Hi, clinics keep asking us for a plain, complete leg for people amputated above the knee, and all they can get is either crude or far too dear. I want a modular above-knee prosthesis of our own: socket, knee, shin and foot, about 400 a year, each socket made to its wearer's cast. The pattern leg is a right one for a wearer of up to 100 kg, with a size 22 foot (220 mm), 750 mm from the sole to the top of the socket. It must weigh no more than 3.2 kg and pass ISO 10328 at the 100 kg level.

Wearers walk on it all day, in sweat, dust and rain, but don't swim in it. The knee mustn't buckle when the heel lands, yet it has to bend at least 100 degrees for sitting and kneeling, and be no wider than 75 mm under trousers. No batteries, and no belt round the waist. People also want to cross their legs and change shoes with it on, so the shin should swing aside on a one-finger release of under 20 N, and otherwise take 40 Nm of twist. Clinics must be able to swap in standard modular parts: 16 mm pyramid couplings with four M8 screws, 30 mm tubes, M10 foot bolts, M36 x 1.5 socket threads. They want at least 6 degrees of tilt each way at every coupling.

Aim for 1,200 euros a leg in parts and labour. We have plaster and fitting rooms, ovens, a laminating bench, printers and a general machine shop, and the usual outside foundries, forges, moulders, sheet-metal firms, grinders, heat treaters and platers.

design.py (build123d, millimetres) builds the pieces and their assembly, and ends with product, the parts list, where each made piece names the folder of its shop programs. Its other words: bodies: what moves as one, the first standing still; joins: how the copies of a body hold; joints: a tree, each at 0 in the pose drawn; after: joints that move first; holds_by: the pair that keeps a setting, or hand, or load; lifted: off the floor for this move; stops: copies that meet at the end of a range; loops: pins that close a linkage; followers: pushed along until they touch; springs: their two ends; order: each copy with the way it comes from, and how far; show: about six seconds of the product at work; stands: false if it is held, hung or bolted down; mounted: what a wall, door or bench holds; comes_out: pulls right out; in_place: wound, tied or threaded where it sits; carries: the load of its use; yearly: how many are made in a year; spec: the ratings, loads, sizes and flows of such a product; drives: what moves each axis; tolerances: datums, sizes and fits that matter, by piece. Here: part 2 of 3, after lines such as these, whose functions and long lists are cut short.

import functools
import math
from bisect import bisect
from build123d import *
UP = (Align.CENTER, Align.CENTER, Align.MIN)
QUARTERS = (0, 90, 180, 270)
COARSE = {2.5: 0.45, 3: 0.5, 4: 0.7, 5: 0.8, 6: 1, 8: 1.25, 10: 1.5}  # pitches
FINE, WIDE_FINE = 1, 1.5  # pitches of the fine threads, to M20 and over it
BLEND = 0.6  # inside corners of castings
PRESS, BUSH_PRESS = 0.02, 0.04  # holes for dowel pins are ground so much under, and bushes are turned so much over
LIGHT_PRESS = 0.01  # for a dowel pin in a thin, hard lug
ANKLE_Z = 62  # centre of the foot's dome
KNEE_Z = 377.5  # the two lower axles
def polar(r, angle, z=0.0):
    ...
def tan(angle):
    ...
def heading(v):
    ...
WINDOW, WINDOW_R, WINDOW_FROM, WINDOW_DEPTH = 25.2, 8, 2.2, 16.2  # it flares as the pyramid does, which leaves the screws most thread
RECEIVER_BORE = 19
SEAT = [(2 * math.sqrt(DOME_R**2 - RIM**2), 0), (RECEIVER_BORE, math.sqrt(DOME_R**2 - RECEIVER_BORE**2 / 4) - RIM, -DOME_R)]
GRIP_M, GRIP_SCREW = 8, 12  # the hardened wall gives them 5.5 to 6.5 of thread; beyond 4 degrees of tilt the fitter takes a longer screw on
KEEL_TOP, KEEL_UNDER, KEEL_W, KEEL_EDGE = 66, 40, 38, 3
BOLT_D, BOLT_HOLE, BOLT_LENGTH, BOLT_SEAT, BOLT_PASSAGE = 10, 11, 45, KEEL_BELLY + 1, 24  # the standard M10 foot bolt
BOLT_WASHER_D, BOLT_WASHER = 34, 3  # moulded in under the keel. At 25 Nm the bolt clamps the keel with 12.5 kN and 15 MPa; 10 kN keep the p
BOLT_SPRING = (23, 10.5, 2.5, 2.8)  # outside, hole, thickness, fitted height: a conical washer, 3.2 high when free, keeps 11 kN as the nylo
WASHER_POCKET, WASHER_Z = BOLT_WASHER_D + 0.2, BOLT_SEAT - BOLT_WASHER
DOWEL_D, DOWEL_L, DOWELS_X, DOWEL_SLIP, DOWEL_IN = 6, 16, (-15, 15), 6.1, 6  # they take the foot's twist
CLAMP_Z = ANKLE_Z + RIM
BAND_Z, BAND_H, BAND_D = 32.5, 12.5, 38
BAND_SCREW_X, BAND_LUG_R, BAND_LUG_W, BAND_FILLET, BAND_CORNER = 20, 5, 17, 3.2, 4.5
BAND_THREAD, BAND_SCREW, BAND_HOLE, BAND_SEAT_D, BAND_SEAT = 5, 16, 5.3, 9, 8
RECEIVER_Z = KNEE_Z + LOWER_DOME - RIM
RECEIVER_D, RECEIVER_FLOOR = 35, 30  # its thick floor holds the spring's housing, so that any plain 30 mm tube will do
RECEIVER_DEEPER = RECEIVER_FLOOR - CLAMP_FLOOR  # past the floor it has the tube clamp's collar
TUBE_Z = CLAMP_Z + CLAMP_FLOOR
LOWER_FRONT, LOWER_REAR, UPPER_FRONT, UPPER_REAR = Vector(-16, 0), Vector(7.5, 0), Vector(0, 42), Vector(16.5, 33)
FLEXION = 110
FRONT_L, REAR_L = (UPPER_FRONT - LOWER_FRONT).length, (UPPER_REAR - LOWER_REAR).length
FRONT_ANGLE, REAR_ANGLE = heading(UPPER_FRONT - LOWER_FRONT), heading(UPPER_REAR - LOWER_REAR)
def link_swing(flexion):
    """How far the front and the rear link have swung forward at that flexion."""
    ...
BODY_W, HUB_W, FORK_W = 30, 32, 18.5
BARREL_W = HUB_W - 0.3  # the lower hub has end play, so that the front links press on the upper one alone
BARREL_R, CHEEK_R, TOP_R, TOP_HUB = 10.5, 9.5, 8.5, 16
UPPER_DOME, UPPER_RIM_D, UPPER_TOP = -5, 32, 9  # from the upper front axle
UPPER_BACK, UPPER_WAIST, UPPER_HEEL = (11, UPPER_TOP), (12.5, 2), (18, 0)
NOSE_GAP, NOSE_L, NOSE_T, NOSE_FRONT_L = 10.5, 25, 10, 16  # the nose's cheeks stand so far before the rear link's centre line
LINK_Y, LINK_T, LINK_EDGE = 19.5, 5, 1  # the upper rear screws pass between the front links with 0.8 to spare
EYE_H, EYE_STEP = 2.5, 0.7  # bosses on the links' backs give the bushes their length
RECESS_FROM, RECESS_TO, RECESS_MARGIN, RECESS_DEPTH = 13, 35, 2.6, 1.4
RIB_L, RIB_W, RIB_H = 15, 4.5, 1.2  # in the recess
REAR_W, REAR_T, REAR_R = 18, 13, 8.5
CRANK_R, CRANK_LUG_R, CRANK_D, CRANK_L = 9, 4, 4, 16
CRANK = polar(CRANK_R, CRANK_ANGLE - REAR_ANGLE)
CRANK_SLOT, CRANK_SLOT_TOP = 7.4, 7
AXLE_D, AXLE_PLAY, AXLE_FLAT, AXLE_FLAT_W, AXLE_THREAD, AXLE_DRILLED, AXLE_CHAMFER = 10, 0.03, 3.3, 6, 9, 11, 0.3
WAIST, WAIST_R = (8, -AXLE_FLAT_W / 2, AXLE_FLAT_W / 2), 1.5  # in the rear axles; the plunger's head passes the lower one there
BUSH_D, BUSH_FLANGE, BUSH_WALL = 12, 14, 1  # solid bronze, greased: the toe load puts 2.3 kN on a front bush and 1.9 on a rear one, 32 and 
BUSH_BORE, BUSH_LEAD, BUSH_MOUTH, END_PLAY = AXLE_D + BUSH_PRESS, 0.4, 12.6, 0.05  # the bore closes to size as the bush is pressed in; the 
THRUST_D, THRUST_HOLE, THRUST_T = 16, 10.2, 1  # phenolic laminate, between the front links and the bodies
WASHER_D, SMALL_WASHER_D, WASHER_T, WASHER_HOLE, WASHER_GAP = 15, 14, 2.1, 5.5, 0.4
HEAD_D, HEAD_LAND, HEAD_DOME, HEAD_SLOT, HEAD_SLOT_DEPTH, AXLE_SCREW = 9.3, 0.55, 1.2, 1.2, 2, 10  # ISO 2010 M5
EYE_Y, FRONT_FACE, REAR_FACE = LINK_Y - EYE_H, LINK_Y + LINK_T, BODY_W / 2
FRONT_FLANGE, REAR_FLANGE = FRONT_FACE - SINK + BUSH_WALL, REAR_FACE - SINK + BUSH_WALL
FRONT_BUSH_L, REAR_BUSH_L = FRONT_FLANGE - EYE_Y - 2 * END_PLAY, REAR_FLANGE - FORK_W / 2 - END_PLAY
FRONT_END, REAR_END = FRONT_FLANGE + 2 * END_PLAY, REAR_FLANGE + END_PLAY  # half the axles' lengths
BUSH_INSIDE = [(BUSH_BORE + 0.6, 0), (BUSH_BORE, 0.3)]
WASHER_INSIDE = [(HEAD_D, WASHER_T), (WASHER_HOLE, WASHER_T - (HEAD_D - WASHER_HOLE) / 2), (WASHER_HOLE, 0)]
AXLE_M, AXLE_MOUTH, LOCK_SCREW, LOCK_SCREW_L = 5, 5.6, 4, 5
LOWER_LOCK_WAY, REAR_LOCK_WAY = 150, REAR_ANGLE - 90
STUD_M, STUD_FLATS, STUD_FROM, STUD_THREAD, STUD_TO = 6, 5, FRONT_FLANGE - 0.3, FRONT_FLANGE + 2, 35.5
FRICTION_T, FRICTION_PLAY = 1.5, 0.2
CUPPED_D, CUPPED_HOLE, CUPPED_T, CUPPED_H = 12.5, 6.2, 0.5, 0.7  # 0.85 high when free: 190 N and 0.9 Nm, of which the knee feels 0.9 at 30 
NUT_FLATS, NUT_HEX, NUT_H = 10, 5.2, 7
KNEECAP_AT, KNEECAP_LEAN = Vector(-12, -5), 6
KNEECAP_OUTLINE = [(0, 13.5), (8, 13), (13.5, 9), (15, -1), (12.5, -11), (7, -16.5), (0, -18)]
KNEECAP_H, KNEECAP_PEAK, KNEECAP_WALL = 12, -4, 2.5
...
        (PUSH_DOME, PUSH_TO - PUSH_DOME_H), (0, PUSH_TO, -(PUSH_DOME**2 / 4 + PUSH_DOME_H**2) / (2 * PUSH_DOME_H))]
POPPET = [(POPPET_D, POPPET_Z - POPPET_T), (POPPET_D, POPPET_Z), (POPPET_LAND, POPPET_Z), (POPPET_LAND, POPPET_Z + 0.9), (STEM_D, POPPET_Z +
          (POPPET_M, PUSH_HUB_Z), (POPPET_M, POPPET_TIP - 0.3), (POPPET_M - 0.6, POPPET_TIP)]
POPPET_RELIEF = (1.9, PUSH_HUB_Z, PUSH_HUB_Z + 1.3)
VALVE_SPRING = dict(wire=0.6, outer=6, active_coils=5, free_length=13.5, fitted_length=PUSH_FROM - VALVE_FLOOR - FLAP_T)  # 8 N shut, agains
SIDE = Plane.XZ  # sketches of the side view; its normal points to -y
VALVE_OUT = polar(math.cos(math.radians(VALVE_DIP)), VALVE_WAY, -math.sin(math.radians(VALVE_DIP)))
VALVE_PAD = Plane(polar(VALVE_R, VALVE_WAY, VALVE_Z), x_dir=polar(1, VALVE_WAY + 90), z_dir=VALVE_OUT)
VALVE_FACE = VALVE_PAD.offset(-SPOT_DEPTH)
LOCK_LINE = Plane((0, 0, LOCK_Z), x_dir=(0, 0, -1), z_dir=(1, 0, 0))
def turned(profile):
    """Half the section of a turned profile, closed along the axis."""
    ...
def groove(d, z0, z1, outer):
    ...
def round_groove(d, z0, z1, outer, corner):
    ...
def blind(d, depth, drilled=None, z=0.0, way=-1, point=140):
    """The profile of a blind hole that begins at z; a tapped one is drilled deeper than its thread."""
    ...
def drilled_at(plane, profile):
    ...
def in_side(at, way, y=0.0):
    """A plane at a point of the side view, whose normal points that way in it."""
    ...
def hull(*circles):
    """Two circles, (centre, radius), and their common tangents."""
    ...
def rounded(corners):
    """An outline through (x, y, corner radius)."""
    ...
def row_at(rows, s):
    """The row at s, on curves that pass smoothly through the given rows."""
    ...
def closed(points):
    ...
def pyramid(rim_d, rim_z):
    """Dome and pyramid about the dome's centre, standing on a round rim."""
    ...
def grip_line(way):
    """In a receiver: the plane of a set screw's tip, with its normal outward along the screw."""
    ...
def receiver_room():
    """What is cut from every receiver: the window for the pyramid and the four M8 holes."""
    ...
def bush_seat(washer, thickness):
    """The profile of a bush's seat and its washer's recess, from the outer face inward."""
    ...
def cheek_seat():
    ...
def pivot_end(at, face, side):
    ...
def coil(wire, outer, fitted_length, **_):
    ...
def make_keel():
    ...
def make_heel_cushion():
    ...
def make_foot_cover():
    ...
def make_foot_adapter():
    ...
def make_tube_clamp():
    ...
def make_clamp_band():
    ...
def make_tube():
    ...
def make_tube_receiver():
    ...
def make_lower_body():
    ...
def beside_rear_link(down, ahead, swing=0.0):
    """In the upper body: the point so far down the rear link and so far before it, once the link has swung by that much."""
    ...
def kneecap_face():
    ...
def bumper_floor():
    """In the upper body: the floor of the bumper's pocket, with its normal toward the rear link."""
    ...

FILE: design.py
def upper_fork():
    """The gap for the rear link. Its front wall carries the bumper, and the end of its roof is the flexion stop."""
    folded, back = FLEXION + link_swing(FLEXION)[1], REAR_T / 2 + HEEL_GAP
    low, tip = beside_rear_link(NOSE_L + 4, FORK_FRONT), polar(RAMP_R + 1, RAMP_ANGLE)
    high, corner = beside_rear_link(tip.X, -tip.Y, folded), low + Vector(1 / tan(REAR_ANGLE), 1) * (FORK_ROOF - low.Y)
    with BuildPart() as gap:
        with BuildSketch(SIDE):
            corners = [low, Vector(2 * BODY_W, low.Y), Vector(2 * BODY_W, high.Y), high, beside_rear_link(back / tan(RAMP_ANGLE), -back, folded), beside_rear_link(0, -back, folded),
                       Vector(beside_rear_link(0, -back, folded).X, FORK_ROOF), corner]
            add(rounded([(at.X, at.Y, 1.5 * (at == corner)) for at in corners]))
            with Locations(UPPER_REAR - UPPER_FRONT):
                Circle(REAR_R + 0.4)
        extrude(amount=FORK_W / 2, both=True)
        fillet([e for e in gap.edges() if abs(e.center().Y) > 1 and low.Y + 1 < e.center().Z < 0 and e.center().X < BODY_W], BLEND)
    return gap.part


def upper_casting(stock=0.0):
    rear = UPPER_REAR - UPPER_FRONT
    brow = (KNEECAP_AT.X + (UPPER_TOP - KNEECAP_AT.Y) * tan(KNEECAP_LEAN), UPPER_TOP)
    chin = KNEECAP_AT + polar(NOSE_FRONT_L, UPPER_LOCK_WAY + 90)
    jaw, nose, throat = beside_rear_link(NOSE_L, NOSE_GAP + NOSE_T), beside_rear_link(NOSE_L, NOSE_GAP), beside_rear_link(9, NOSE_GAP)
    outline = [(*brow, 0), (chin.X, chin.Y, 2), (jaw.X, jaw.Y, 2), (nose.X, nose.Y, 0), (throat.X, throat.Y, 3), (rear.X, rear.Y - CHEEK_R + 0.5, 0), (rear.X + 4, rear.Y, 0),
               (*UPPER_HEEL, 0), (*UPPER_WAIST, 3), (*UPPER_BACK, 0)]
    with BuildPart() as body:
        with BuildSketch(SIDE):
            add(rounded(outline))
            with Locations(rear):
                Circle(CHEEK_R)
        extrude(amount=BODY_W / 2, both=True)
        with Locations((0, 0, UPPER_TOP)):  # the heel
            Box(rear.X + 4, REAR_W, UPPER_TOP - rear.Y, align=(Align.MIN, Align.CENTER, Align.MAX))
        for side in (-1, 1):
            add(drilled_at(pivot_end(Vector(0, 0), BODY_W / 2, side), [(TOP_HUB + 2 * BLEND, 0), (TOP_HUB, BLEND, BLEND), (TOP_HUB, (HUB_W - BODY_W) / 2 + stock)]))
        add(Pos(0, 0, UPPER_DOME) * pyramid(UPPER_RIM_D, UPPER_TOP - UPPER_DOME))
        add(upper_fork(), mode=Mode.SUBTRACT)
    return body.part


def make_upper_body():
    with BuildPart() as body:
        add(upper_casting())
        with Locations(SIDE):
            Cylinder(AXLE_D / 2, HUB_W, mode=Mode.SUBTRACT)
        for side in (-1, 1):
            add(drilled_at(pivot_end(UPPER_REAR - UPPER_FRONT, REAR_FACE, side), cheek_seat()), mode=Mode.SUBTRACT)
        with Locations(in_side(Vector(0, 0), UPPER_LOCK_WAY)):
            Cylinder(LOCK_SCREW / 2, BODY_W / 2, align=UP, mode=Mode.SUBTRACT)
        with Locations(bumper_floor()):
            Cylinder(BUMPER_D / 2, BUMPER_SEAT + 1, align=UP, mode=Mode.SUBTRACT)
        add(drilled_at(kneecap_face(), blind(KNEECAP_M, KNEECAP_THREAD, KNEECAP_DRILLED, point=118)), mode=Mode.SUBTRACT)
        add(drilled_at(kneecap_face() * Pos(0, PEG_Y), blind(PEG_HOLE, PEG_DEPTH, point=118)), mode=Mode.SUBTRACT)
    return body.part


def front_link_casting(stock=0.0):
    half = lambda s: BARREL_R + (TOP_R - BARREL_R) * s / FRONT_L - RECESS_MARGIN
    panel = [(s, side * half(s), 2.5) for s, side in ((RECESS_FROM, -1), (RECESS_TO, -1), (RECESS_TO, 1), (RECESS_FROM, 1))]
    with BuildPart() as link:
        extrude(hull((Vector(0, 0), BARREL_R), (Vector(FRONT_L, 0), TOP_R)), LINK_T, dir=(0, 0, 1))
        fillet(link.edges().group_by(Axis.Z)[-1], LINK_EDGE)
        extrude(Pos(0, 0, LINK_T) * rounded(panel), RECESS_DEPTH, dir=(0, 0, -1), mode=Mode.SUBTRACT)
        fillet(link.edges().filter_by_position(Axis.Z, LINK_T - RECESS_DEPTH - 0.01, LINK_T - RECESS_DEPTH + 0.01), RECESS_DEPTH - 0.2)
        with BuildSketch(Plane.XY.offset(LINK_T - RECESS_DEPTH)), Locations(((RECESS_FROM + RECESS_TO) / 2, 0)):
            RectangleRounded(RIB_L, RIB_W, RIB_W / 3)
        extrude(amount=RIB_H)
        fillet(link.edges(Select.LAST).group_by(Axis.Z)[-1], RIB_H - 0.2)
        for s, r in ((0, BARREL_R - EYE_STEP), (FRONT_L, TOP_R - EYE_STEP)):
            add(drilled_at(Pos(s, 0, 0), [(2 * r, -EYE_H - stock), (2 * r, -BLEND), (2 * r + 2 * BLEND, 0, BLEND)]))
    return link.part


def make_front_link():
    with BuildPart() as link:
        add(front_link_casting())
        for s, washer in ((0, WASHER_D), (FRONT_L, SMALL_WASHER_D)):
            add(drilled_at(Pos(s, 0, LINK_T), bush_seat(washer, LINK_T + EYE_H)), mode=Mode.SUBTRACT)
    return link.part


def rear_link_casting(stock=0.0):
    """Along x from the lower axle, with y forward."""
    with BuildPart() as link:
        with BuildSketch():
            Rectangle(REAR_L, REAR_T, align=(Align.MIN, Align.CENTER))
            with Locations((REAR_L, 0)):
                Circle(REAR_R)
            add(hull((Vector(0, 0), REAR_R), (CRANK, CRANK_LUG_R)))
            ramp = [(REAR_T / 2 / tan(RAMP_ANGLE), REAR_T / 2), (RAMP_TOP.X, RAMP_TOP.Y), (RAMP_TOP.X + RAMP_LAND, RAMP_TOP.Y), (RAMP_END, REAR_T / 2)]
            Polygon(*((REAR_L - down, -back) for down, back in ramp[::-1]), align=None)
        extrude(amount=REAR_W / 2 + stock, both=True)
        with BuildPart(mode=Mode.SUBTRACT) as slot:  # for the plunger, between the crank's cheeks
            with Locations((CRANK_SLOT_TOP, 0, 0)):
                Box(2 * REAR_T, 2 * REAR_T, CRANK_SLOT, align=(Align.MAX, Align.MIN, Align.CENTER))
            fillet(slot.edges(), BLEND)
            with Locations((0, REAR_T / 2, 0)):
                Box(2 * REAR_T, REAR_T, CRANK_SLOT, align=(Align.CENTER, Align.MIN, Align.CENTER))
    return link.part


def make_rear_link():
    with BuildPart() as link:
        add(rear_link_casting())
        with Locations((0, 0), (REAR_L, 0)):
            Cylinder(AXLE_D / 2, REAR_W, mode=Mode.SUBTRACT)
            Cylinder(LOCK_SCREW / 2, REAR_R + 1, rotation=(90, 0, 0), align=UP, mode=Mode.SUBTRACT)
        with Locations(CRANK):
            Cylinder((CRANK_D - LIGHT_PRESS) / 2, REAR_W, mode=Mode.SUBTRACT)
        with Locations((STOP_AT, 0)):
            Cylinder(STOP_D / 2, 2 * REAR_T, rotation=(90, 0, 0), mode=Mode.SUBTRACT)
    return link.part


def journal(low, high, stock=0.0):
    d = AXLE_D - AXLE_PLAY + 2 * stock
    return [(d - 2 * AXLE_CHAMFER, low), (d, low + AXLE_CHAMFER), (d, high - AXLE_CHAMFER), (d - 2 * AXLE_CHAMFER, high)]


def axle(profile, *tapped_ends):
    with BuildPart() as part:
        revolve(turned(profile), Axis.Z)
        for end in tapped_ends:
            way = -math.copysign(1, end)
            revolve(turned([(AXLE_MOUTH, end), (AXLE_M, end + way * (AXLE_MOUTH - AXLE_M) / 2)] + blind(AXLE_M, AXLE_THREAD, AXLE_DRILLED, end, way)[1:]), Axis.Z, mode=Mode.SUBTRACT)
        with Locations((AXLE_FLAT, 0, 0)):
            Box(AXLE_D, AXLE_D, AXLE_FLAT_W, align=(Align.MIN, Align.CENTER, Align.CENTER), mode=Mode.SUBTRACT)
    return part.part


def make_front_axle():
    return axle(journal(-FRONT_END, FRONT_END), -FRONT_END, FRONT_END)


def make_rear_axle():
    with BuildPart() as part:
        add(axle(journal(-REAR_END, REAR_END), -REAR_END, REAR_END))
        revolve(round_groove(*WAIST, AXLE_D, WAIST_R), Axis.Z, mode=Mode.SUBTRACT)
    return part.part


def friction_axle_profile(stock=0.0):
    return journal(-FRONT_FLANGE, STUD_FROM, stock) + [(STUD_M, STUD_FROM), (STUD_M, STUD_TO - 0.7), (STUD_M - 1.4, STUD_TO)]


def make_friction_axle():
    with BuildPart() as part:
        add(axle(friction_axle_profile(), -FRONT_FLANGE))
        with BuildSketch(Plane.XY.offset(STUD_FROM)):
            Circle(STUD_M)
            Rectangle(2 * STUD_M, STUD_FLATS, mode=Mode.SUBTRACT)
        extrude(amount=STUD_TO - STUD_FROM, mode=Mode.SUBTRACT)
    return part.part


def bush_profile(length):
    """From the flange's outer face."""
    return [(BUSH_FLANGE, 0), (BUSH_FLANGE, BUSH_WALL), (BUSH_D + BUSH_PRESS, BUSH_WALL), (BUSH_D + BUSH_PRESS, length - BUSH_LEAD), (BUSH_D - BUSH_LEAD / 2, length)]


def bush(length):
    with BuildPart() as part:
        revolve(turned(bush_profile(length)), Axis.Z)
        revolve(turned(BUSH_INSIDE + [(BUSH_BORE, length)]), Axis.Z, mode=Mode.SUBTRACT)
    return part.part


def make_front_bush():
    return bush(FRONT_BUSH_L)


def make_rear_bush():
    return bush(REAR_BUSH_L)


def stud_hole():
    with BuildSketch() as sketch:
        Circle((STUD_M + FRICTION_PLAY) / 2)
        Rectangle(2 * STUD_M, STUD_FLATS + FRICTION_PLAY, mode=Mode.INTERSECT)
    return sketch.sketch


def make_friction_washer():
    with BuildPart() as washer:
        with BuildSketch():
            Circle(SMALL_WASHER_D / 2)
            add(stud_hole(), mode=Mode.SUBTRACT)
        extrude(amount=FRICTION_T)
    return washer.part


def washer_profile(d):
    return [(d, 0), (d, WASHER_T - 0.9), (d - 3, WASHER_T)]


def pivot_washer(d):
    with BuildPart() as washer:
        revolve(turned(washer_profile(d)), Axis.Z)
        revolve(turned(WASHER_INSIDE), Axis.Z, mode=Mode.SUBTRACT)
    return washer.part


def make_pivot_washer():
    return pivot_washer(WASHER_D)


def make_small_pivot_washer():
    return pivot_washer(SMALL_WASHER_D)


def make_thrust_washer():
    with BuildPart() as washer:
        Cylinder(THRUST_D / 2, THRUST_T, align=UP)
        Cylinder(THRUST_HOLE / 2, THRUST_T, align=UP, mode=Mode.SUBTRACT)
    return washer.part


def make_pivot_screw():
    """Its origin is where the head's cone begins."""
    tip, crown = HEAD_LAND - AXLE_SCREW, HEAD_LAND + HEAD_DOME
    with BuildPart() as screw:
        revolve(turned([(AXLE_M - 1, tip), (AXLE_M, tip + 0.5), (AXLE_M, (AXLE_M - HEAD_D) / 2), (HEAD_D, 0), (HEAD_D, HEAD_LAND), (0, crown, -9.6)]), Axis.Z)
        with Locations((0, 0, crown - HEAD_SLOT_DEPTH)):
            Box(2 * HEAD_D, HEAD_SLOT, HEAD_D, align=UP, mode=Mode.SUBTRACT)
    return screw.part


def kneecap_dome(wall=0.0):
    half = [Vector(x, y - KNEECAP_PEAK) for x, y in KNEECAP_OUTLINE]
    outline = [p * (1 - wall / p.length) for p in half + [Vector(-p.X, p.Y) for p in half[-2:0:-1]]]
    levels = [polar(1, angle) for angle in range(5, 86, 8)]
    rise = (KNEECAP_H - wall) / (levels[-1].Y - levels[0].Y)
    return Solid.make_loft([closed([p * (at.X / levels[0].X) + Vector(0, KNEECAP_PEAK, rise * (at.Y - levels[0].Y)) for p in outline]) for at in levels])


def kneecap_posts():
    with BuildPart() as posts:
        Cone(KNEECAP_BOSS / 2, KNEECAP_BOSS / 2 + 0.2, KNEECAP_H - 1.5, align=UP)
        with Locations((0, PEG_Y, -PEG_L)):
            Cone(PEG_D / 2 - 0.05, PEG_D / 2 + 0.15, KNEECAP_H, align=UP)
    return posts.part


def kneecap_hole():
    return drilled_at(Plane.XY, [(3.3, -1), (3.3, KNEECAP_FLOOR), (KNEECAP_BORE, KNEECAP_FLOOR), (KNEECAP_BORE + 0.3, KNEECAP_H + 1)])


def make_kneecap():
    with BuildPart() as cap:
        add(kneecap_dome())
        add(kneecap_dome(KNEECAP_WALL), mode=Mode.SUBTRACT)
        add(kneecap_posts())
        add(kneecap_hole(), mode=Mode.SUBTRACT)
    return cap.part


def key_socket(z, way):
    """A hexagon socket for the 4 mm key, broached into a drilled hole."""
    with BuildPart() as socket:
        revolve(turned(blind(KEY, KEY_DRILLED, z=z, way=way)), Axis.Z)
        with BuildSketch(Plane.XY.offset(z)):
            RegularPolygon(KEY_FLATS / 2, 6, major_radius=False)
        extrude(amount=way * KEY_DEPTH)
    return socket.part


def plug_floor(d, length):
    """In a screw of that size: the floor of the locking plug's hole, with its normal outward."""
    return Plane((math.sqrt(d**2 - PLUG_FIT**2) / 2 - PLUG_L, 0, length / 2), x_dir=(0, 1, 0), z_dir=(1, 0, 0))


def plug_hole(d, length):
    return drilled_at(plug_floor(d, length), blind(PLUG_D, 2 * PLUG_L, z=2 * PLUG_L, point=118))


def make_locking_plug():
    with BuildPart() as plug:
        revolve(turned(PLUG), Axis.Z)
    return plug.part


def make_stop_screw():
    with BuildPart() as screw:
        revolve(turned(STOP_OUTSIDE), Axis.Z)
        revolve(groove(*STOP_RELIEF, STOP_D), Axis.Z, mode=Mode.SUBTRACT)
        add(key_socket(0, 1), mode=Mode.SUBTRACT)
        add(plug_hole(STOP_D, STOP_L), mode=Mode.SUBTRACT)
    return screw.part


def make_bumper():
    with BuildPart() as bumper:
        revolve(turned(BUMPER), Axis.Z)
    return bumper.part


def make_plunger():
    with BuildPart() as plunger:
        revolve(turned(PLUNGER), Axis.Z)
    return plunger.part


def make_plunger_guide():
    with BuildPart() as guide:
        revolve(turned(GUIDE), Axis.Z)
        Cylinder(PLUNGER_D / 2, GUIDE_L, align=UP, mode=Mode.SUBTRACT)
    return guide.part


def make_piston():
    with BuildPart() as piston:
        revolve(turned(PISTON), Axis.Z)
    return piston.part


def make_spring_housing():
    with BuildPart() as housing:
        revolve(turned(HOUSING_OUTSIDE), Axis.Z)
        revolve(groove(*HOUSING_RELIEF, HOUSING_M), Axis.Z, mode=Mode.SUBTRACT)
        revolve(turned(HOUSING_INSIDE), Axis.Z, mode=Mode.SUBTRACT)
    return housing.part


def make_spring_adjuster():
    with BuildPart() as adjuster:
        revolve(turned(ADJUSTER), Axis.Z)
        add(key_socket(ADJUSTER_L, -1), mode=Mode.SUBTRACT)  # a long key reaches it up the tube, drawn from the lower clamp; no alignment screw is touched
        Cylinder(KEY / 2, 2 * ADJUSTER_STEM, mode=Mode.SUBTRACT)  # vents the room under the piston
        add(plug_hole(ADJUSTER_D, ADJUSTER_L), mode=Mode.SUBTRACT)
    return adjuster.part


def make_assist_spring():
    return coil(**ASSIST_SPRING)


# Rotation adapter


def lock_notch():
    with BuildSketch() as sketch:
        with Locations(Rot(0, 0, LOCK_WAY) * Pos(TRACK_D / 2 - 2, 0)):
            Rectangle(FLANGE_D - TRACK_D, FINGER_SLOT, align=(Align.MIN, Align.CENTER))
    return sketch.sketch

def make_rotator_base():
    with BuildPart() as base:
        revolve(turned(BASE_OUTSIDE), Axis.Z)
        revolve(turned(SEAT + [(RECEIVER_BORE, WINDOW_DEPTH), (CAP_SHANK, WINDOW_DEPTH), (CAP_SHANK, SPINDLE_TOP)]), Axis.Z, mode=Mode.SUBTRACT)
        add(receiver_room(), mode=Mode.SUBTRACT)
        with BuildSketch(Plane.XY.offset(TRACK_FLOOR)):  # the track in which the finger runs round
            Circle(TRACK_D / 2)
            Circle(ROTATOR_HUB / 2, mode=Mode.SUBTRACT)
            add(lock_notch())
        extrude(amount=FLANGE_TOP - TRACK_FLOOR, mode=Mode.SUBTRACT)
    return base.part


def finger_slot():
    with BuildSketch() as sketch:
        with Locations((FINGER_R, 0)):
            RectangleRounded(FINGER_T + LOCK_TRAVEL + SLOT_CORNER, FINGER_SLOT, SLOT_CORNER, align=(Align.MAX, Align.CENTER))
    return sketch.sketch


def make_rotator_disc():
    """With the lock along x."""
    with BuildPart() as disc:
        revolve(turned(DISC_OUTSIDE), Axis.Z)
        revolve(turned(DISC_INSIDE), Axis.Z, mode=Mode.SUBTRACT)
        revolve(groove(*BOSS_RELIEF, BOSS_D), Axis.Z, mode=Mode.SUBTRACT)
        for z in DISC_LINES:
            revolve(groove(DISC_D - 2 * LINE_DEPTH, z, z + LINE_W, DISC_D), Axis.Z, mode=Mode.SUBTRACT)
        pocket = [(BUTTON_POCKET, DISC_D), (BUTTON_POCKET, POCKET_R), (SLEEVE_BOSS, POCKET_R), (SLEEVE_BOSS, SLEEVE_SEAT), (SLEEVE_MOUTH, SLEEVE_SEAT),
                  (SLEEVE_SHANK, SLEEVE_SEAT - (SLEEVE_MOUTH - SLEEVE_SHANK) / 2), (SLEEVE_SHANK, FINGER_R - 1)]
        add(drilled_at(LOCK_LINE, pocket), mode=Mode.SUBTRACT)
        extrude(Pos(0, 0, FLANGE_TOP) * finger_slot(), SLOT_TOP - FLANGE_TOP, mode=Mode.SUBTRACT)
    return disc.part


def make_bearing_ring():
    with BuildPart() as ring:
        revolve(turned(RING_OUTSIDE), Axis.Z)
        revolve(turned(RING_INSIDE), Axis.Z, mode=Mode.SUBTRACT)
    return ring.part


def make_retaining_cap():
    with BuildPart() as cap:
        revolve(turned(CAP_OUTSIDE), Axis.Z)
        revolve(round_groove(*CAP_RELIEF, CAP_D, CAP_NECK_R), Axis.Z, mode=Mode.SUBTRACT)
        revolve(groove(*CAP_SEAL, CAP_BORE), Axis.Z, mode=Mode.SUBTRACT)
        add(hexagon_socket(CAP_FLATS, CAP_T, CAP_T + CAP_SHANK_L), mode=Mode.SUBTRACT)
    return cap.part


def make_lock_pin():
    with BuildPart() as pin:
        revolve(turned(LOCK_PIN), Axis.Z)
        revolve(groove(*LOCK_PIN_RELIEF, LOCK_PIN_D), Axis.Z, mode=Mode.SUBTRACT)
    return pin.part


def make_lock_guide():
    with BuildPart() as guide:
        revolve(turned(LOCK_GUIDE), Axis.Z)
        Cylinder(LOCK_PIN_D / 2, SLEEVE_TO, align=UP, mode=Mode.SUBTRACT)
    return guide.part


def make_lock_finger():
    """Along x from the rotator's axis, with z = 0 on the lock pin."""
    with BuildPart() as finger:
        with BuildSketch(Plane.XY.offset(FINGER_FROM - LOCK_Z)) as section:
            with Locations((FINGER_R, 0)):
                Rectangle(FINGER_T, FINGER_W, align=(Align.MAX, Align.CENTER))
            fillet(section.vertices().group_by(Axis.X)[-1], SLOT_CORNER)
        extrude(amount=FINGER_TO - FINGER_FROM)
        Cylinder(LOCK_M / 2, FINGER_R, rotation=(0, 90, 0), align=UP, mode=Mode.SUBTRACT)
    return finger.part


def make_lock_button():
    with BuildPart() as button:
        revolve(turned(BUTTON), Axis.Z)
        revolve(turned([(BUTTON_BORE, BUTTON_FROM), (BUTTON_BORE, BUTTON_SEAT)] + blind(BUTTON_HOLE, BUTTON_DRILLED, z=BUTTON_SEAT, way=1)), Axis.Z, mode=Mode.SUBTRACT)
    return button.part


def make_lock_spring():
    return coil(**LOCK_SPRING)


# Socket


def socket_skin(angle, z):
    x0, x1, y0, y1 = row_at(SOCKET_ROWS, z)
    way = polar(1, angle)
    r = 1 / math.hypot(way.X / (x1 if way.X > 0 else x0), way.Y / (y1 if way.Y > 0 else y0))
    if way.X > 0.01:
        t = min(max((SHELF_TO - z) / (SHELF_TO - SHELF_FROM), 0), 1)
        beyond = r * way.X - SHELF_X - (z - SHELF_FROM) * tan(SHELF_DRAFT)
        r -= t**3 * (10 - 15 * t + 6 * t * t) * SHELF_BLEND * math.log1p(math.exp(beyond / SHELF_BLEND)) / way.X
    if way.dot(VALVE_OUT) < 0.5:
        return r
    flat = (VALVE_PAD.origin - Vector(0, 0, z)).dot(VALVE_OUT) / way.dot(VALVE_OUT)  # the wall blends into a flat pad for the valve
    t = min(max((PAD_BLEND - (polar(flat, angle, z) - VALVE_PAD.origin).length) / (PAD_BLEND - PAD_FLAT), 0), 1)
    return r + (flat - r) * t * t * (3 - 2 * t)


def socket_radius(angle, z, inset=0.0):
    """From the axis to the surface that lies so far under the socket's skin."""
    skin = lambda a, h: polar(socket_skin(a, h), a, h)
    a, h = angle, z
    for _ in range(6 if inset else 1):
        under = skin(a, h) - (skin(a + 1, h) - skin(a - 1, h)).cross(skin(a, h + 1) - skin(a, h - 1)).normalized() * inset
        a, h = a - heading(under.rotate(Axis.Z, -angle)), h + z - under.Z
    return math.hypot(under.X, under.Y)


@functools.cache
def socket_body(inset=0.0):
    return Solid.make_loft([closed([polar(socket_radius(a, z, inset), a, z) for a in range(90, 450, 8)]) for z in SOCKET_LEVELS])


def brim_height(angle):
    return row_at([(30 * k, BRIM[k % 12]) for k in range(-1, 14)], angle % 360)[0]


def brim():
    """Just over the trim line: a band from well inside the wall to well outside."""
    return Face.make_surface_from_curves(*(closed([polar(r, a, brim_height(a) + 0.5) for a in range(0, 360, 10)]).edge() for r in (50, 95)))


def brim_crown():
    """The rounded top of the wall, carried on a little to each side."""
    def ring(across):
        inset, drop = SOCKET_WALL / 2 * (1 - across), BRIM_CROWN * across**2
        return closed([polar(socket_radius(a, brim_height(a), inset), a, brim_height(a) - drop) for a in range(0, 360, 10)])
    return Shell.make_loft([ring(across) for across in (-CROWN_SPREAD, 0, CROWN_SPREAD)]).face()


def lug_window(more=0.0):
    with BuildSketch(Plane.XY.rotated((0, 0, ANCHOR_TURN))) as sketch:
        with Locations((0, -LUG_WINDOW_TO - more)):
            RectangleRounded(LUG_WINDOW_W + 2 * more, LUG_WINDOW_TO, 2.2 + more, align=(Align.CENTER, Align.MIN))
    return sketch.sketch


def make_socket():
    with BuildPart() as socket:
        add(socket_body())
        add(socket_body(SOCKET_WALL), mode=Mode.SUBTRACT)
        add(Solid.extrude(brim(), (0, 0, 150)), mode=Mode.SUBTRACT)
        add(Solid.extrude(brim_crown(), (0, 0, 10)), mode=Mode.SUBTRACT)
        split(bisect_by=Plane.XY.offset(ANCHOR_FROM))
        Cylinder(ANCHOR_D / 2 + ANCHOR_GAP, ANCHOR_TO, align=UP, mode=Mode.SUBTRACT)
        with Locations(Rot(0, 0, ANCHOR_TURN) * Pos(LUG_WINDOW_W / 2, -LUG_WINDOW_FROM)):  # the window for the pinch screw, and the way in for its lug
            Box(ANCHOR_D, ANCHOR_D, LUG_WINDOW_H, align=(Align.MAX, Align.MAX, Align.MIN), mode=Mode.SUBTRACT)
        extrude(lug_window(), 2 * LUG_WINDOW_H, mode=Mode.SUBTRACT)
        add(drilled_at(VALVE_FACE, [(SPOT_D, 3), (SPOT_D, 0), (VALVE_SPIGOT, 0), (VALVE_SPIGOT, -2 * SOCKET_WALL)]), mode=Mode.SUBTRACT)
    return socket.part


def dish(radius, floor, top):
    """The profile of a round bowl, whose radius is a function of the height."""
    count = math.ceil((top - floor) / 5)
    wall = [(radius(z), z) for z in (floor + (top - floor) * k / count for k in range(count + 1))]
    with BuildSketch(SIDE) as sketch:
        with BuildLine():
            Spline(wall)
            Polyline(wall[-1], (0, top), (0, floor), wall[0])
        make_face()
    return sketch.sketch


def under_arms():
    return dish(lambda z: socket_radius(90, z, SOCKET_WALL + ARM_UNDER), ARM_ROOT, ARM_TOP)


def over_arms():
    return dish(lambda z: socket_radius(90, z, SOCKET_WALL + ARM_UNDER + ARM_T), ANCHOR_TO, ARM_TOP)


def arm_outline():
    arm = rounded([(x, -y, r) for x, y, r in ARM] + ARM[::-1])
    with BuildSketch() as sketch:
        for way in ARM_WAYS:
            add(arm, rotation=way)
    return sketch.sketch


def anchor_arms():
    with BuildPart() as arms:
        revolve(under_arms(), Axis.Z)
        revolve(over_arms(), Axis.Z, mode=Mode.SUBTRACT)
        extrude(arm_outline(), ARM_TOP + 1, mode=Mode.INTERSECT)
        with Locations(*(polar(ARM_HOLE_R, way) for way in ARM_WAYS)):  # the braid is tied through these, and the resin keys into them
            Cylinder(ARM_HOLE / 2, ARM_TOP + 1, align=UP, mode=Mode.SUBTRACT)
    return arms.part


def anchor_casting(stock=0.0):
    with BuildPart() as anchor:
        add(anchor_arms())
        with Locations((0, 0, ANCHOR_FROM)):
            Cylinder(ANCHOR_D / 2, ANCHOR_TO - ANCHOR_FROM, align=UP)
        with Locations((0, -LUG_R, LUG_Z)):
            Cylinder(LUG_D / 2, LUG_L, rotation=(0, 90, 0))
            Box(LUG_L, LUG_R / 2, LUG_D, align=(Align.CENTER, Align.MIN, Align.CENTER))
        fillet(anchor.edges().filter_by(GeomType.CIRCLE).filter_by_position(Axis.Z, LUG_Z + LUG_D / 2 - 0.01, LUG_Z + LUG_D / 2 + 0.01).sort_by(Axis.Y)[0], BLEND)
        Cylinder(BOSS_D / 2 - stock, ARM_TOP, align=UP, mode=Mode.SUBTRACT)
    return anchor.part


def make_anchor():
    with BuildPart() as anchor:
        add(anchor_casting())
        add(drilled_at(Plane((0, -LUG_R, LUG_Z), z_dir=(1, 0, 0)), [(PINCH_HOLE, -LUG_L), (PINCH_HOLE, 0), (PINCH_M, 0), (PINCH_M, LUG_L)]), mode=Mode.SUBTRACT)
        Box(ANCHOR_SLIT, ANCHOR_D, CROSS_SLIT_Z, align=(Align.CENTER, Align.MAX, Align.MIN), mode=Mode.SUBTRACT)
        with Locations((0, -CROSS_SLIT_END, CROSS_SLIT_Z)):
            Box(2 * ANCHOR_D, ANCHOR_D, CROSS_SLIT, align=(Align.CENTER, Align.MAX, Align.MIN), mode=Mode.SUBTRACT)
    return anchor.part


def dam_outline():
    """Its ear shuts the lug's way in."""
    with BuildSketch() as sketch:
        Circle(DAM_D / 2)
        add(lug_window(DAM_EAR))
        Circle(ANCHOR_D / 2, mode=Mode.SUBTRACT)
    return sketch.sketch


def make_resin_dam():
    with BuildPart() as dam:
        extrude(dam_outline(), DAM_T)
    return dam.part


def laminate_radius(z):
    return row_at(LAMINATE_ROWS, z)[0]


def anchor_laminate():
    """As it cures in the socket."""
    bottom = DAM_Z + DAM_T - 1
    with BuildPart() as laminate:
        add(socket_body(SOCKET_WALL + BEDDED))
        split(bisect_by=Plane.XY.offset(bottom))
        split(bisect_by=Plane.XY.offset(LAMINATE_TOP), keep=Keep.BOTTOM)
        extrude(Pos(0, 0, bottom) * lug_window(), 2 * LUG_WINDOW_H - bottom)
        add(Pos(0, 0, DAM_Z) * make_resin_dam(), mode=Mode.SUBTRACT)
        revolve(dish(laminate_radius, LAMINATE_FLOOR, LAMINATE_TOP), Axis.Z, mode=Mode.SUBTRACT)
        Cylinder(ANCHOR_D / 2, ANCHOR_TO, align=UP, mode=Mode.SUBTRACT)
        add(Rot(0, 0, ANCHOR_TURN) * anchor_arms(), mode=Mode.SUBTRACT)
        add(drilled_at(VALVE_FACE, [(VALVE_SPIGOT, 0), (VALVE_SPIGOT, -4 * SOCKET_WALL)]), mode=Mode.SUBTRACT)
    return laminate.part


def pad_body():
    with BuildPart() as pad:
        revolve(dish(lambda z: laminate_radius(z) - 2 * BEDDED, LAMINATE_FLOOR, PAD_TO - PAD_RIM), Axis.Z)
        extrude(pad.faces().sort_by(Axis.Z)[-1], PAD_RIM, dir=(0, 0, 1))
    return pad.part


def pad_bowl():
    edge = laminate_radius(PAD_TO - PAD_RIM) - PAD_LAND
    return drilled_at(Plane.XY, [(0, PAD_BOWL), (2 * edge, PAD_TO, -60), (2 * edge, PAD_TO + 1)])


def make_distal_pad():
    with BuildPart() as pad:
        add(pad_body())
        add(pad_bowl(), mode=Mode.SUBTRACT)
    return pad.part


# Valve


def make_valve_seat():
    with BuildPart() as seat:
        revolve(turned(VALVE_SEAT_OUTSIDE), Axis.Z)
        revolve(turned(VALVE_SEAT_INSIDE), Axis.Z, mode=Mode.SUBTRACT)
    return seat.part


def grip_outline():
    """Three lobes with bowed flanks."""
    with BuildSketch() as sketch:
        with BuildLine():
            for way in LOBES:
                RadiusArc(polar(GRIP_D / 2 + 0.5, way), polar(GRIP_D / 2 + 0.5, way + 120), -FLANK_R)
        make_face()
        fillet(sketch.vertices(), LOBE_R)
    return sketch.sketch


def make_valve_body():
    with BuildPart() as body:
        revolve(turned(VALVE_OUTSIDE), Axis.Z)
        revolve(groove(*VALVE_RELIEF, VALVE_THREAD), Axis.Z, mode=Mode.SUBTRACT)
        revolve(turned(VALVE_INSIDE), Axis.Z, mode=Mode.SUBTRACT)
        with BuildSketch(Plane.XY.offset(GRIP_FROM)):
            Circle(GRIP_D)
            add(grip_outline(), mode=Mode.SUBTRACT)
        extrude(amount=GRIP_TO - GRIP_FROM, mode=Mode.SUBTRACT)
        with BuildSketch(Plane.XY.offset(PUSH_FROM - VALVE_TRAVEL)):
            for way in LOBES:
                SlotArc(Edge.make_circle(AIRWAY_R, start_angle=way, end_angle=way + AIRWAY_ANGLE), AIRWAY_W)
        extrude(amount=-AIRWAY_DEPTH, mode=Mode.SUBTRACT)
        with Locations((0, 0, VALVE_WEB)), PolarLocations(VENT_R, VENTS):
            Cylinder(VENT_D / 2, VALVE_FLOOR - VALVE_WEB, align=UP, mode=Mode.SUBTRACT)
    return body.part


def make_valve_button():
    with BuildPart() as button:
        revolve(turned(PUSH), Axis.Z)
        revolve(turned(blind(POPPET_M, PUSH_THREAD, PUSH_DRILLED, PUSH_HUB_Z, 1)), Axis.Z, mode=Mode.SUBTRACT)
    return button.part


def make_valve_poppet():
    with BuildPart() as poppet:
        revolve(turned(POPPET), Axis.Z)
        revolve(groove(*POPPET_RELIEF, STEM_D), Axis.Z, mode=Mode.SUBTRACT)
    return poppet.part


def make_valve_flap():
    with BuildPart() as flap:
        Cylinder(FLAP_D / 2, FLAP_T, align=UP)
        Cylinder(FLAP_HOLE / 2, FLAP_T, align=UP, mode=Mode.SUBTRACT)
    return flap.part


def make_valve_spring():
    return coil(**VALVE_SPRING)


# Standard parts


def hexagon_socket(key, top, depth):
    with BuildPart() as socket:
        with BuildSketch(Plane.XY.offset(top)):
            RegularPolygon(key / 2, 6, major_radius=False)
        extrude(amount=-depth)
    return socket.part


def cap_screw(d, length, head, key):
    with BuildPart() as screw:
        revolve(turned([(d - 0.8, -length), (d, 0.4 - length), (d, 0), (head, 0), (head, 0.9 * d), (head - 0.2 * d, d)]), Axis.Z)
        add(hexagon_socket(key, d, 0.55 * d), mode=Mode.SUBTRACT)
    return screw.part


def set_screw(d, length):
    with BuildPart() as screw:
        revolve(turned([(0.8 * d, -length), (d, 0.1 * d - length), (d, 0)]), Axis.Z)
        add(hexagon_socket(d / 2, 0, 0.39 * length), mode=Mode.SUBTRACT)
    return screw.part


def dowel(d, length):
    with BuildPart() as pin:
        Cylinder(d / 2, length, align=UP)
        chamfer(pin.edges().filter_by(GeomType.CIRCLE), 0.1 * d)
    return pin.part


def disc_spring(d, hole, thickness, height):
    with BuildPart() as spring:
        with BuildSketch(SIDE):
            Polygon((hole / 2, height - thickness), (d / 2, 0), (d / 2, thickness), (hole / 2, height), align=None)
        revolve(axis=Axis.Z)
    return spring.part


def lock_nut():
    with BuildPart() as nut:
        with BuildSketch():
            RegularPolygon(NUT_FLATS / 2, 6, major_radius=False)
        extrude(amount=NUT_HEX)
        revolve(turned([(NUT_FLATS, 0), (NUT_FLATS + 2, 0.8), (NUT_FLATS + 2, NUT_HEX - 0.8), (NUT_FLATS, NUT_HEX)]), Axis.Z, mode=Mode.INTERSECT)
        revolve(turned([(NUT_FLATS - 0.6, NUT_HEX), (NUT_FLATS - 2, NUT_H)]), Axis.Z)
        Cylinder(STUD_M / 2, NUT_H, align=UP, mode=Mode.SUBTRACT)
    return nut.part


def o_ring(bore, cord):
    with BuildPart() as ring:
        Torus((bore + cord) / 2, cord / 2)
    return ring.part


def bolt_washer():
    with BuildPart() as washer:
        Cylinder(BOLT_WASHER_D / 2, BOLT_WASHER, align=UP)
        Cylinder(BOLT_HOLE / 2, BOLT_WASHER, align=UP, mode=Mode.SUBTRACT)
    return washer.part


# Places
FLIP = Rot(180, 0, 0)
KNEE = Pos(0, 0, KNEE_Z)
UPPER = KNEE * Pos(UPPER_FRONT.X, 0, UPPER_FRONT.Y)
CLAMP, RECEIVER, ROTATOR = Pos(0, 0, CLAMP_Z), Pos(0, 0, RECEIVER_Z) * FLIP, Pos(0, 0, ROTATOR_Z)
REAR_LINK = KNEE * Location(SIDE) * Pos(LOWER_REAR) * Rot(0, 0, REAR_ANGLE)
FRONT_LINKS = [KNEE * Location(pivot_end(LOWER_FRONT, LINK_Y, side)) * Rot(0, 0, -side * FRONT_ANGLE) for side in (-1, 1)]
STOP = REAR_LINK * Pos(STOP_AT, STOP_FACE - STOP_HEAD_T - STOP_L) * Rot(-90, 0, 0)
BUMPER_AT = UPPER * Location(bumper_floor())
ADJUSTER_AT = RECEIVER * Pos(0, 0, ADJUSTER_Z)
PLUGS = [STOP * Location(plug_floor(STOP_D, STOP_L)), ADJUSTER_AT * Location(plug_floor(ADJUSTER_D, ADJUSTER_L))]
KNEECAP = UPPER * kneecap_face()
DISC = ROTATOR * Rot(0, 0, LOCK_WAY)
LOCK = DISC * Location(LOCK_LINE)
SOCKET = Pos(0, 0, SOCKET_Z)
ANCHOR = SOCKET * Rot(0, 0, ANCHOR_TURN)
PINCH = ANCHOR * Pos(-LUG_L / 2, -LUG_R, LUG_Z) * Rot(0, -90, 0)
BANDS = [CLAMP * Pos(0, 0, BAND_Z), RECEIVER * Pos(0, 0, BAND_Z + RECEIVER_DEEPER + BAND_H) * FLIP]
BAND_PINCHES = [place * Pos(BAND_SCREW_X, BAND_SEAT, BAND_H / 2) * Rot(-90, 0, 0) for place in BANDS]
VALVE = SOCKET * Location(VALVE_FACE)
PIVOTS = [  # place, half its axle's length, the way its set screw comes from, the slant of its screw slots
    (LOWER_FRONT, FRONT_END, LOWER_LOCK_WAY, 40), (UPPER_FRONT, FRONT_FLANGE, UPPER_LOCK_WAY, 130), (LOWER_REAR, REAR_END, REAR_LOCK_WAY, 35), (UPPER_REAR, REAR_END, REAR_LOCK_WAY, 110),
]
AXLES = [KNEE * Location(SIDE) * Pos(at) * Rot(0, 0, way) for at, _, way, _ in PIVOTS]
AXLE_LOCKS = [KNEE * Location(in_side(at, way)) * Pos(0, 0, AXLE_FLAT + LOCK_SCREW_L) for at, _, way, _ in PIVOTS]
ENDS = [KNEE * Location(pivot_end(at, end, side)) * Rot(0, 0, slant) for at, end, _, slant in PIVOTS for side in (-1, 1)]
SCREWED_ENDS = ENDS[:3] + ENDS[4:]
FRICTION = AXLES[1] * FLIP * Pos(0, 0, FRONT_FLANGE)
CUPPED = [FRICTION * Pos(0, 0, FRICTION_T + CUPPED_H) * turn for turn in (FLIP, Rot())]
THRUSTS = [KNEE * Location(pivot_end(at, hub / 2, side)) for at, hub in ((LOWER_FRONT, BARREL_W), (UPPER_FRONT, HUB_W)) for side in (-1, 1)]
FRONT_BUSHES = [KNEE * Location(pivot_end(at, FRONT_FLANGE, side)) * FLIP for at in (LOWER_FRONT, UPPER_FRONT) for side in (-1, 1)]
REAR_BUSHES = [KNEE * Location(pivot_end(at, REAR_FLANGE, side)) * FLIP for at in (LOWER_REAR, UPPER_REAR) for side in (-1, 1)]
GRIPS = [place * Location(grip_line(way)) for place in (CLAMP, RECEIVER, ROTATOR) for way in QUARTERS]

if __name__ == "__main__":
    grip_screw, lock_screw, foot_dowel = set_screw(GRIP_M, GRIP_SCREW), set_screw(LOCK_SCREW, LOCK_SCREW_L), dowel(DOWEL_D, DOWEL_L)
    clamp_band, band_screw = make_clamp_band(), cap_screw(BAND_THREAD, BAND_SCREW, 8.5, 4)
    thrust_washer, locking_plug, friction_spring = make_thrust_washer(), make_locking_plug(), disc_spring(CUPPED_D, CUPPED_HOLE, CUPPED_T, CUPPED_H)
    front_link, rear_axle, front_bush, rear_bush = make_front_link(), make_rear_axle(), make_front_bush(), make_rear_bush()
    washer, pivot_screw, bearing_ring = make_pivot_washer(), make_pivot_screw(), make_bearing_ring()
    assembly = Compound(children=[
        Pos() * make_keel(),  # Keel-1
        Pos() * make_heel_cushion(),  # Heel cushion-1
        Pos() * make_foot_cover(),  # Foot cover-1
        Pos(0, 0, ANKLE_Z) * make_foot_adapter(),  # Foot adapter-1
        *[Pos(x, 0, KEEL_TOP + DOWEL_IN - DOWEL_L) * foot_dowel for x in DOWELS_X],  # Foot dowel
        Pos(0, 0, WASHER_Z) * bolt_washer(),  # Foot washer-1
        Pos(0, 0, WASHER_Z) * FLIP * disc_spring(*BOLT_SPRING),  # Foot spring washer-1
        Pos(0, 0, WASHER_Z - BOLT_SPRING[3]) * FLIP * cap_screw(BOLT_D, BOLT_LENGTH, 16, 8),  # Foot bolt-1
        CLAMP * make_tube_clamp(),  # Tube clamp-1
        *[place * clamp_band for place in BANDS],  # Clamp band
        *[place * band_screw for place in BAND_PINCHES],  # Band screw
        Pos(0, 0, TUBE_Z) * make_tube(),  # Tube-1
        RECEIVER * make_tube_receiver(),  # Tube receiver-1
        *[place * Pos(0, 0, GRIP_SCREW) * grip_screw for place in GRIPS[:8]],  # Alignment screw
        KNEE * make_lower_body(),  # Lower body-1
        UPPER * make_upper_body(),  # Upper body-1
        *[place * front_link for place in FRONT_LINKS],  # Front link
        REAR_LINK * make_rear_link(),  # Rear link-1
        AXLES[0] * make_front_axle(),  # Front axle-1
        AXLES[1] * FLIP * make_friction_axle(),  # Friction axle-1
        *[place * rear_axle for place in AXLES[2:]],  # Rear axle
        *[place * lock_screw for place in AXLE_LOCKS],  # Axle set screw
        *[place * front_bush for place in FRONT_BUSHES],  # Front bush
        *[place * rear_bush for place in REAR_BUSHES],  # Rear bush
        *[place * thrust_washer for place in THRUSTS],  # Thrust washer
        *[place * washer for place in ENDS[:2] + ENDS[4:]],  # Pivot washer
        ENDS[2] * make_small_pivot_washer(),  # Small pivot washer-1
        *[place * Pos(0, 0, WASHER_T) * pivot_screw for place in SCREWED_ENDS],  # Pivot screw
        FRICTION * make_friction_washer(),  # Friction washer-1
        *[place * friction_spring for place in CUPPED],  # Friction spring
        FRICTION * Pos(0, 0, FRICTION_T + 2 * CUPPED_H) * lock_nut(),  # Friction nut-1
        KNEECAP * make_kneecap(),  # Kneecap-1
        KNEECAP * Pos(0, 0, KNEECAP_FLOOR) * cap_screw(KNEECAP_M, KNEECAP_SCREW, 5.5, 2.5),  # Kneecap screw-1
        STOP * make_stop_screw(),  # Stop screw-1
        BUMPER_AT * make_bumper(),  # Bumper-1

        REAR_LINK * Pos(CRANK.X, CRANK.Y, -CRANK_L / 2) * dowel(CRANK_D, CRANK_L),  # Crank pin-1
        KNEE * Pos(0, 0, GUIDE_Z) * make_plunger_guide(),  # Plunger guide-1
        KNEE * make_plunger(),  # Plunger-1
        RECEIVER * make_piston(),  # Piston-1
        RECEIVER * make_spring_housing(),  # Spring housing-1
        RECEIVER * Pos(0, 0, SPRING_Z) * make_assist_spring(),  # Assist spring-1
        ADJUSTER_AT * make_spring_adjuster(),  # Spring adjuster-1
        *[place * locking_plug for place in PLUGS],  # Locking plug
        ROTATOR * make_rotator_base(),  # Rotator base-1
        *[place * Pos(0, 0, GRIP_SCREW) * grip_screw for place in GRIPS[8:]],  # Rotator screw
        DISC * make_rotator_disc(),  # Rotator disc-1
        ROTATOR * Pos(0, 0, HUB_TOP) * bearing_ring,  # Bearing ring-1
        ROTATOR * Pos(0, 0, WEB_TOP + RING_T) * FLIP * bearing_ring,  # Bearing ring-2
        ROTATOR * Pos(0, 0, SPINDLE_TOP) * make_retaining_cap(),  # Retaining cap-1
        ROTATOR * Pos(0, 0, SPINDLE_TOP + CAP_SEAL[1] + CAP_GROOVE_W / 2) * o_ring(CAP_GROOVE, 1.5),  # Cap O-ring-1
        LOCK * make_lock_pin(),  # Lock pin-1
        DISC * Pos(0, 0, LOCK_Z) * make_lock_finger(),  # Lock finger-1
        LOCK * make_lock_guide(),  # Lock guide-1
        LOCK * Pos(0, 0, SLEEVE_SPRING) * make_lock_spring(),  # Lock spring-1
        LOCK * make_lock_button(),  # Lock button-1
        SOCKET * make_socket(),  # Socket-1
        ANCHOR * make_anchor(),  # Anchor-1
        PINCH * cap_screw(PINCH_M, PINCH_SCREW, 7, 3),  # Pinch screw-1
        SOCKET * Pos(0, 0, DAM_Z) * make_resin_dam(),  # Resin dam-1
        SOCKET * anchor_laminate(),  # Anchor laminate-1
        SOCKET * make_distal_pad(),  # Distal pad-1
        VALVE * make_valve_seat(),  # Valve seat-1
        VALVE * Pos(0, 0, VALVE_TOP - VALVE_SEAL_DEPTH / 2) * o_ring(VALVE_THREAD, 1.5),  # Valve O-ring-1
        VALVE * Rot(0, 0, 90) * make_valve_body(),  # Valve body-1
        VALVE * Pos(0, 0, VALVE_FLOOR) * make_valve_flap(),  # Valve flap-1
        VALVE * Pos(0, 0, VALVE_FLOOR + FLAP_T) * make_valve_spring(),  # Valve spring-1
        VALVE * make_valve_button(),  # Valve button-1
        VALVE * Pos(0, 0, (POPPET_Z + VALVE_WEB) / 2) * o_ring(POPPET_SEAL, 1.5),  # Poppet O-ring-1
        VALVE * make_valve_poppet(),  # Valve poppet-1
    ])


def point(place, z=0.0):
    return list((place * Pos(0, 0, z)).position)


def outward(place, way=1):
    return list(place.z_axis.direction * way)


def copies(name, *numbers):
    return [f"{name}-{n}" for n in numbers or (1,)]


def ones(*names):
    return [f"{name}-1" for name in names]


def made(name, material, finish, *threads):
    listed = [{"male": male, "d": d, "pitch": pitch, "from": [0, 0, z0], "to": [0, 0, z1]} for male, d, pitch, z0, z1 in threads]
    return {name: {"folder": name.lower().replace(" ", "_"), "material": material, "finish": finish, **({"threads": listed} if listed else {})}}


def thrust_faces(seat, register, face):
    """Two faces that set the rotator's end play; the seat and a round register are the datums. Each is a point, (diameter, z)."""
    seat, register, face = ([0, -d / 2, z] for d, z in (seat, register, face))
    return {"general": "ISO 2768-mK", "datums": [seat, register], "features": [{"at": at, "place": THRUST_BAND} for at in (seat, face)]}


def put(copy, way, travel):
    return {"put": [copy] if isinstance(copy, str) else copy, "from": outward(way) if isinstance(way, Location) else way, "travel": travel}


def pivot_steps(k):
    """What goes on both ends of the k-th axle."""
    return [put(copy, ENDS[n], 15) for n in (2 * k, 2 * k + 1) for copy in ON_ENDS[n]]


def axle_group(k):
    return [AXLE_NAMES[k], f"Axle set screw-{k + 1}", *ON_ENDS[2 * k], *ON_ENDS[2 * k + 1]]


def link_steps(n):
    """The n-th front link gets its two bushes, and follows its thrust washers on the axles."""
    bushes = [put(f"Front bush-{k}", ENDS[k - 1], 10) for k in (n, n + 2)]
    return [put(copies("Thrust washer", n, n + 2), ENDS[n - 1], 25), {"group": f"front link {n}", "steps": [{"put": [f"Front link-{n}"]}, *bushes]}, put(f"@front link {n}", FRONT_LINKS[n - 1], 25)]


def axle_steps(k, **how):
    return [{**put(AXLE_NAMES[k], AXLES[k], 60), **how}, put(f"Axle set screw-{k + 1}", AXLE_LOCKS[k], 15)]


def alignment(k, on, moves, z, held):
    """A pyramid in its receiver: it tilts once its four screws are backed off, and then lifts off."""
    # the fitter backs off one screw and follows with the opposite one, so that the pyramid is never loose
    return {"name": COUPLINGS[k] + " alignment", "type": "ball", "on": on, "moves": moves, "at": [0, 0, z], "axis": ABOVE, "holds_by": [GRIP_NAMES[4 * k], held],
            "range": {"tilt": [-TILT, TILT], "lean": [-TILT, TILT], "turn": [-1, 1]}, "lifts_off": True, "after": {joint: TILT * BACK_OFF for joint in GRIP_JOINTS[4 * k:4 * k + 4]}}


TILT = 7
BACK_OFF, UNSCREWED = 160, 5040  # degrees of a set screw for each degree of tilt, and until it is out
COUPLINGS = ("ankle", "shin", "socket")
GRIP_JOINTS = [f"{coupling} screw {n}" for coupling in COUPLINGS for n in (1, 2, 3, 4)]
ABOVE, BELOW, ACROSS = [0, 0, 1], [0, 0, -1], [0, 1, 0]
AXLE_NAMES = ones("Front axle", "Friction axle") + copies("Rear axle", 1, 2)
WASHERS = copies("Pivot washer", 1, 2) + ones("Small pivot washer") + copies("Pivot washer", 3, 4, 5, 6)
ON_ENDS = [[washer, f"Pivot screw-{n}"] for n, washer in enumerate(WASHERS, 1)]
ON_ENDS.insert(3, ["Friction washer-1", "Friction spring-1", "Friction spring-2", "Friction nut-1"])
GRIP_NAMES = copies("Alignment screw", *range(1, 9)) + copies("Rotator screw", 1, 2, 3, 4)
GRIP_STEPS = [put(name, place, 14) for name, place in zip(GRIP_NAMES, GRIPS)]
KNEE_RANGE = FLEXION + link_swing(FLEXION)[0]  # between the upper body and the front links, at 110 degrees of flexion
BAR, HARD, ALLOY, STRONG_ALLOY = "stainless steel 304", "stainless steel 420", "aluminium 6061-T6", "aluminium 7075-T6"
CAST = TOUGH = HARD
POLISHED, BRIGHT = "polished stainless steel", "aluminium"
RING_LAND = (RING_D + RING_SLEEVE) / 2  # the middle of the rings' flanges

product = {
    "name": "Modular above-knee prosthesis",
    "yearly": 400,
    "pieces": {
        **made("Keel", "PA6-GF30", "black plastic"),
        **made("Heel cushion", "rubber NR", "black rubber"),
        **made("Foot cover", "foam", "#e2bb9c plastic"),
        **made("Foot adapter", CAST, "stainless steel"),
        **made("Tube clamp", TOUGH, "stainless steel"),
        **made("Clamp band", STRONG_ALLOY, "#b4b6bc paint"),
        **made("Tube", STRONG_ALLOY, BRIGHT),
        **made("Tube receiver", TOUGH, POLISHED, (False, HOUSING_M, FINE, WINDOW_DEPTH, RECEIVER_FLOOR)),
        **made("Lower body", CAST, POLISHED),
        **made("Upper body", CAST, POLISHED),
        **made("Front link", CAST, POLISHED),
        "Rear link": {"folder": "rear_link", "material": CAST, "finish": "stainless steel",
                      "threads": [{"male": False, "d": STOP_D, "pitch": FINE, "from": [STOP_AT, -REAR_T / 2, 0], "to": [STOP_AT, REAR_T / 2, 0]}]},
        **made("Front axle", HARD, "ground steel"),
        **made("Rear axle", HARD, "ground steel"),
        **made("Friction axle", HARD, "ground steel", (True, STUD_M, COARSE[STUD_M], STUD_THREAD, STUD_TO)),
        **made("Friction washer", "stainless spring steel 301", "stainless steel"),
        **made("Front bush", "phosphor bronze", "bronze"),
        **made("Rear bush", "phosphor bronze", "bronze"),
        **made("Thrust washer", "phenolic laminate", "#4a3526 plastic"),
        **made("Pivot washer", BAR, "stainless steel"),
        **made("Small pivot washer", BAR, "stainless steel"),
        **made("Kneecap", "PA6", "#d2c592 plastic"),
        **made("Stop screw", TOUGH, "stainless steel", (True, STOP_D, FINE, 0, STOP_RELIEF[1])),
        **made("Bumper", "TPU", "#d2c592 plastic"),
        **made("Locking plug", "PA6", "white plastic"),
        **made("Plunger guide", "phosphor bronze", "bronze"),
        **made("Plunger", HARD, "ground steel"),
        **made("Piston", HARD, "ground steel"),
        **made("Spring housing", ALLOY, BRIGHT, (True, HOUSING_M, FINE, RECEIVER_FLOOR - HOUSING_NECK, HOUSING_RELIEF[1]), (False, ADJUSTER_D, FINE, HOUSING_THREAD, HOUSING_END)),
        **made("Assist spring", "spring steel", "steel"),
        **made("Spring adjuster", "brass C360", "brass", (True, ADJUSTER_D, FINE, 0, ADJUSTER_L)),
        **made("Rotator base", TOUGH, "stainless steel", (False, CAP_SHANK, FINE, WINDOW_DEPTH, SPINDLE_TOP)),
        **made("Rotator disc", TOUGH, "stainless steel", (True, BOSS_D, WIDE_FINE, BOSS_RELIEF[2], BOSS_TOP)),
        **made("Bearing ring", "phosphor bronze", "bronze"),
        **made("Retaining cap", TOUGH, "stainless steel", (True, CAP_SHANK, FINE, -CAP_SHANK_L, CAP_RELIEF[1])),
        **made("Lock pin", HARD, "ground steel", (True, LOCK_M, COARSE[LOCK_M], LOCK_PIN_END, LOCK_PIN_RELIEF[1])),
        "Lock finger": {"folder": "lock_finger", "material": HARD, "finish": "ground steel",
                        "threads": [{"male": False, "d": LOCK_M, "pitch": COARSE[LOCK_M], "from": [FINGER_R - FINGER_T, 0, 0], "to": [FINGER_R, 0, 0]}]},
        **made("Lock guide", "phosphor bronze", "bronze"),
        **made("Lock spring", "stainless steel 304", "stainless steel"),
        **made("Lock button", ALLOY, "black paint"),
        **made("Socket", "copolyester", "#c48c6c plastic"),
        **made("Anchor", CAST, "stainless steel", (False, BOSS_D, WIDE_FINE, ANCHOR_FROM, ANCHOR_TO)),
        **made("Resin dam", "foam", "black plastic"),
        **made("Distal pad", "foam", "#d9b08f plastic"),
        **made("Valve seat", ALLOY, BRIGHT, (False, VALVE_THREAD, WIDE_FINE, VALVE_IN, VALVE_TOP - VALVE_SEAL_DEPTH)),
        **made("Valve body", ALLOY, BRIGHT, (True, VALVE_THREAD, WIDE_FINE, VALVE_IN, VALVE_RELIEF[1])),
        **made("Valve flap", "silicone", "white rubber"),
        **made("Valve spring", "stainless steel 304", "stainless steel"),
        **made("Valve button", ALLOY, BRIGHT, (False, POPPET_M, COARSE[POPPET_M], PUSH_HUB_Z, PUSH_HUB_Z + PUSH_THREAD)),
        **made("Valve poppet", BAR, "stainless steel", (True, POPPET_M, COARSE[POPPET_M], POPPET_RELIEF[2], POPPET_TIP)),
        "Foot dowel": {"bought": f"ISO2338 {DOWEL_D}x{DOWEL_L}"},
        "Foot washer": {"bought": f"large washer DIN 440 R, {BOLT_HOLE} x {BOLT_WASHER_D} x {BOLT_WASHER}", "material": "steel, 200 HV", "finish": "zinc steel", "grams": 19.1},
        "Foot spring washer": {"bought": "conical spring washer DIN 6796 M10, 23 x 10.5 x 2.5", "material": "spring steel", "finish": "zinc steel", "grams": 6.5},
        "Foot bolt": {"bought": f"ISO4762 M10x{BOLT_LENGTH}"},
        "Band screw": {"bought": f"ISO4762 M5x{BAND_SCREW}"},
        "Alignment screw": {"bought": f"ISO4026 M8x{GRIP_SCREW}", "finish": "blackened steel"},
        "Rotator screw": {"bought": f"ISO4026 M8x{GRIP_SCREW}", "finish": "zinc steel"},
        "Axle set screw": {"bought": f"ISO4026 M4x{LOCK_SCREW_L}", "finish": "blackened steel"},
        "Pivot screw": {"bought": f"slotted raised countersunk screw ISO 2010 M5 x {AXLE_SCREW}, A2, with thread lock patch", "material": "stainless steel 304", "finish": POLISHED, "grams": 2,
                        "threads": [{"male": True, "d": 5, "pitch": 0.8, "from": [0, 0, (5 - HEAD_D) / 2], "to": [0, 0, HEAD_LAND - AXLE_SCREW]}]},
        "Friction spring": {"bought": f"disc spring DIN 2093 B, {CUPPED_D} x {CUPPED_HOLE} x {CUPPED_T}, 293 N", "material": "spring steel 51CrV4", "finish": "phosphated, dark grey", "grams": 0.36},
        "Friction nut": {"bought": f"ISO7040 M{STUD_M}", "finish": "stainless steel"},
        "Kneecap screw": {"bought": f"ISO4762 M3x{KNEECAP_SCREW}", "finish": "stainless steel"},
        "Crank pin": {"bought": f"hardened dowel pin {CRANK_D} m6 x {CRANK_L}, steel, ISO 8734", "material": "hardened steel, 60 HRC", "finish": "ground steel", "grams": 1.58},
        "Cap O-ring": {"bought": f"ORING {CAP_GROOVE}x1.5"},
        "Pinch screw": {"bought": f"ISO4762 M4x{PINCH_SCREW}", "finish": "blackened steel"},
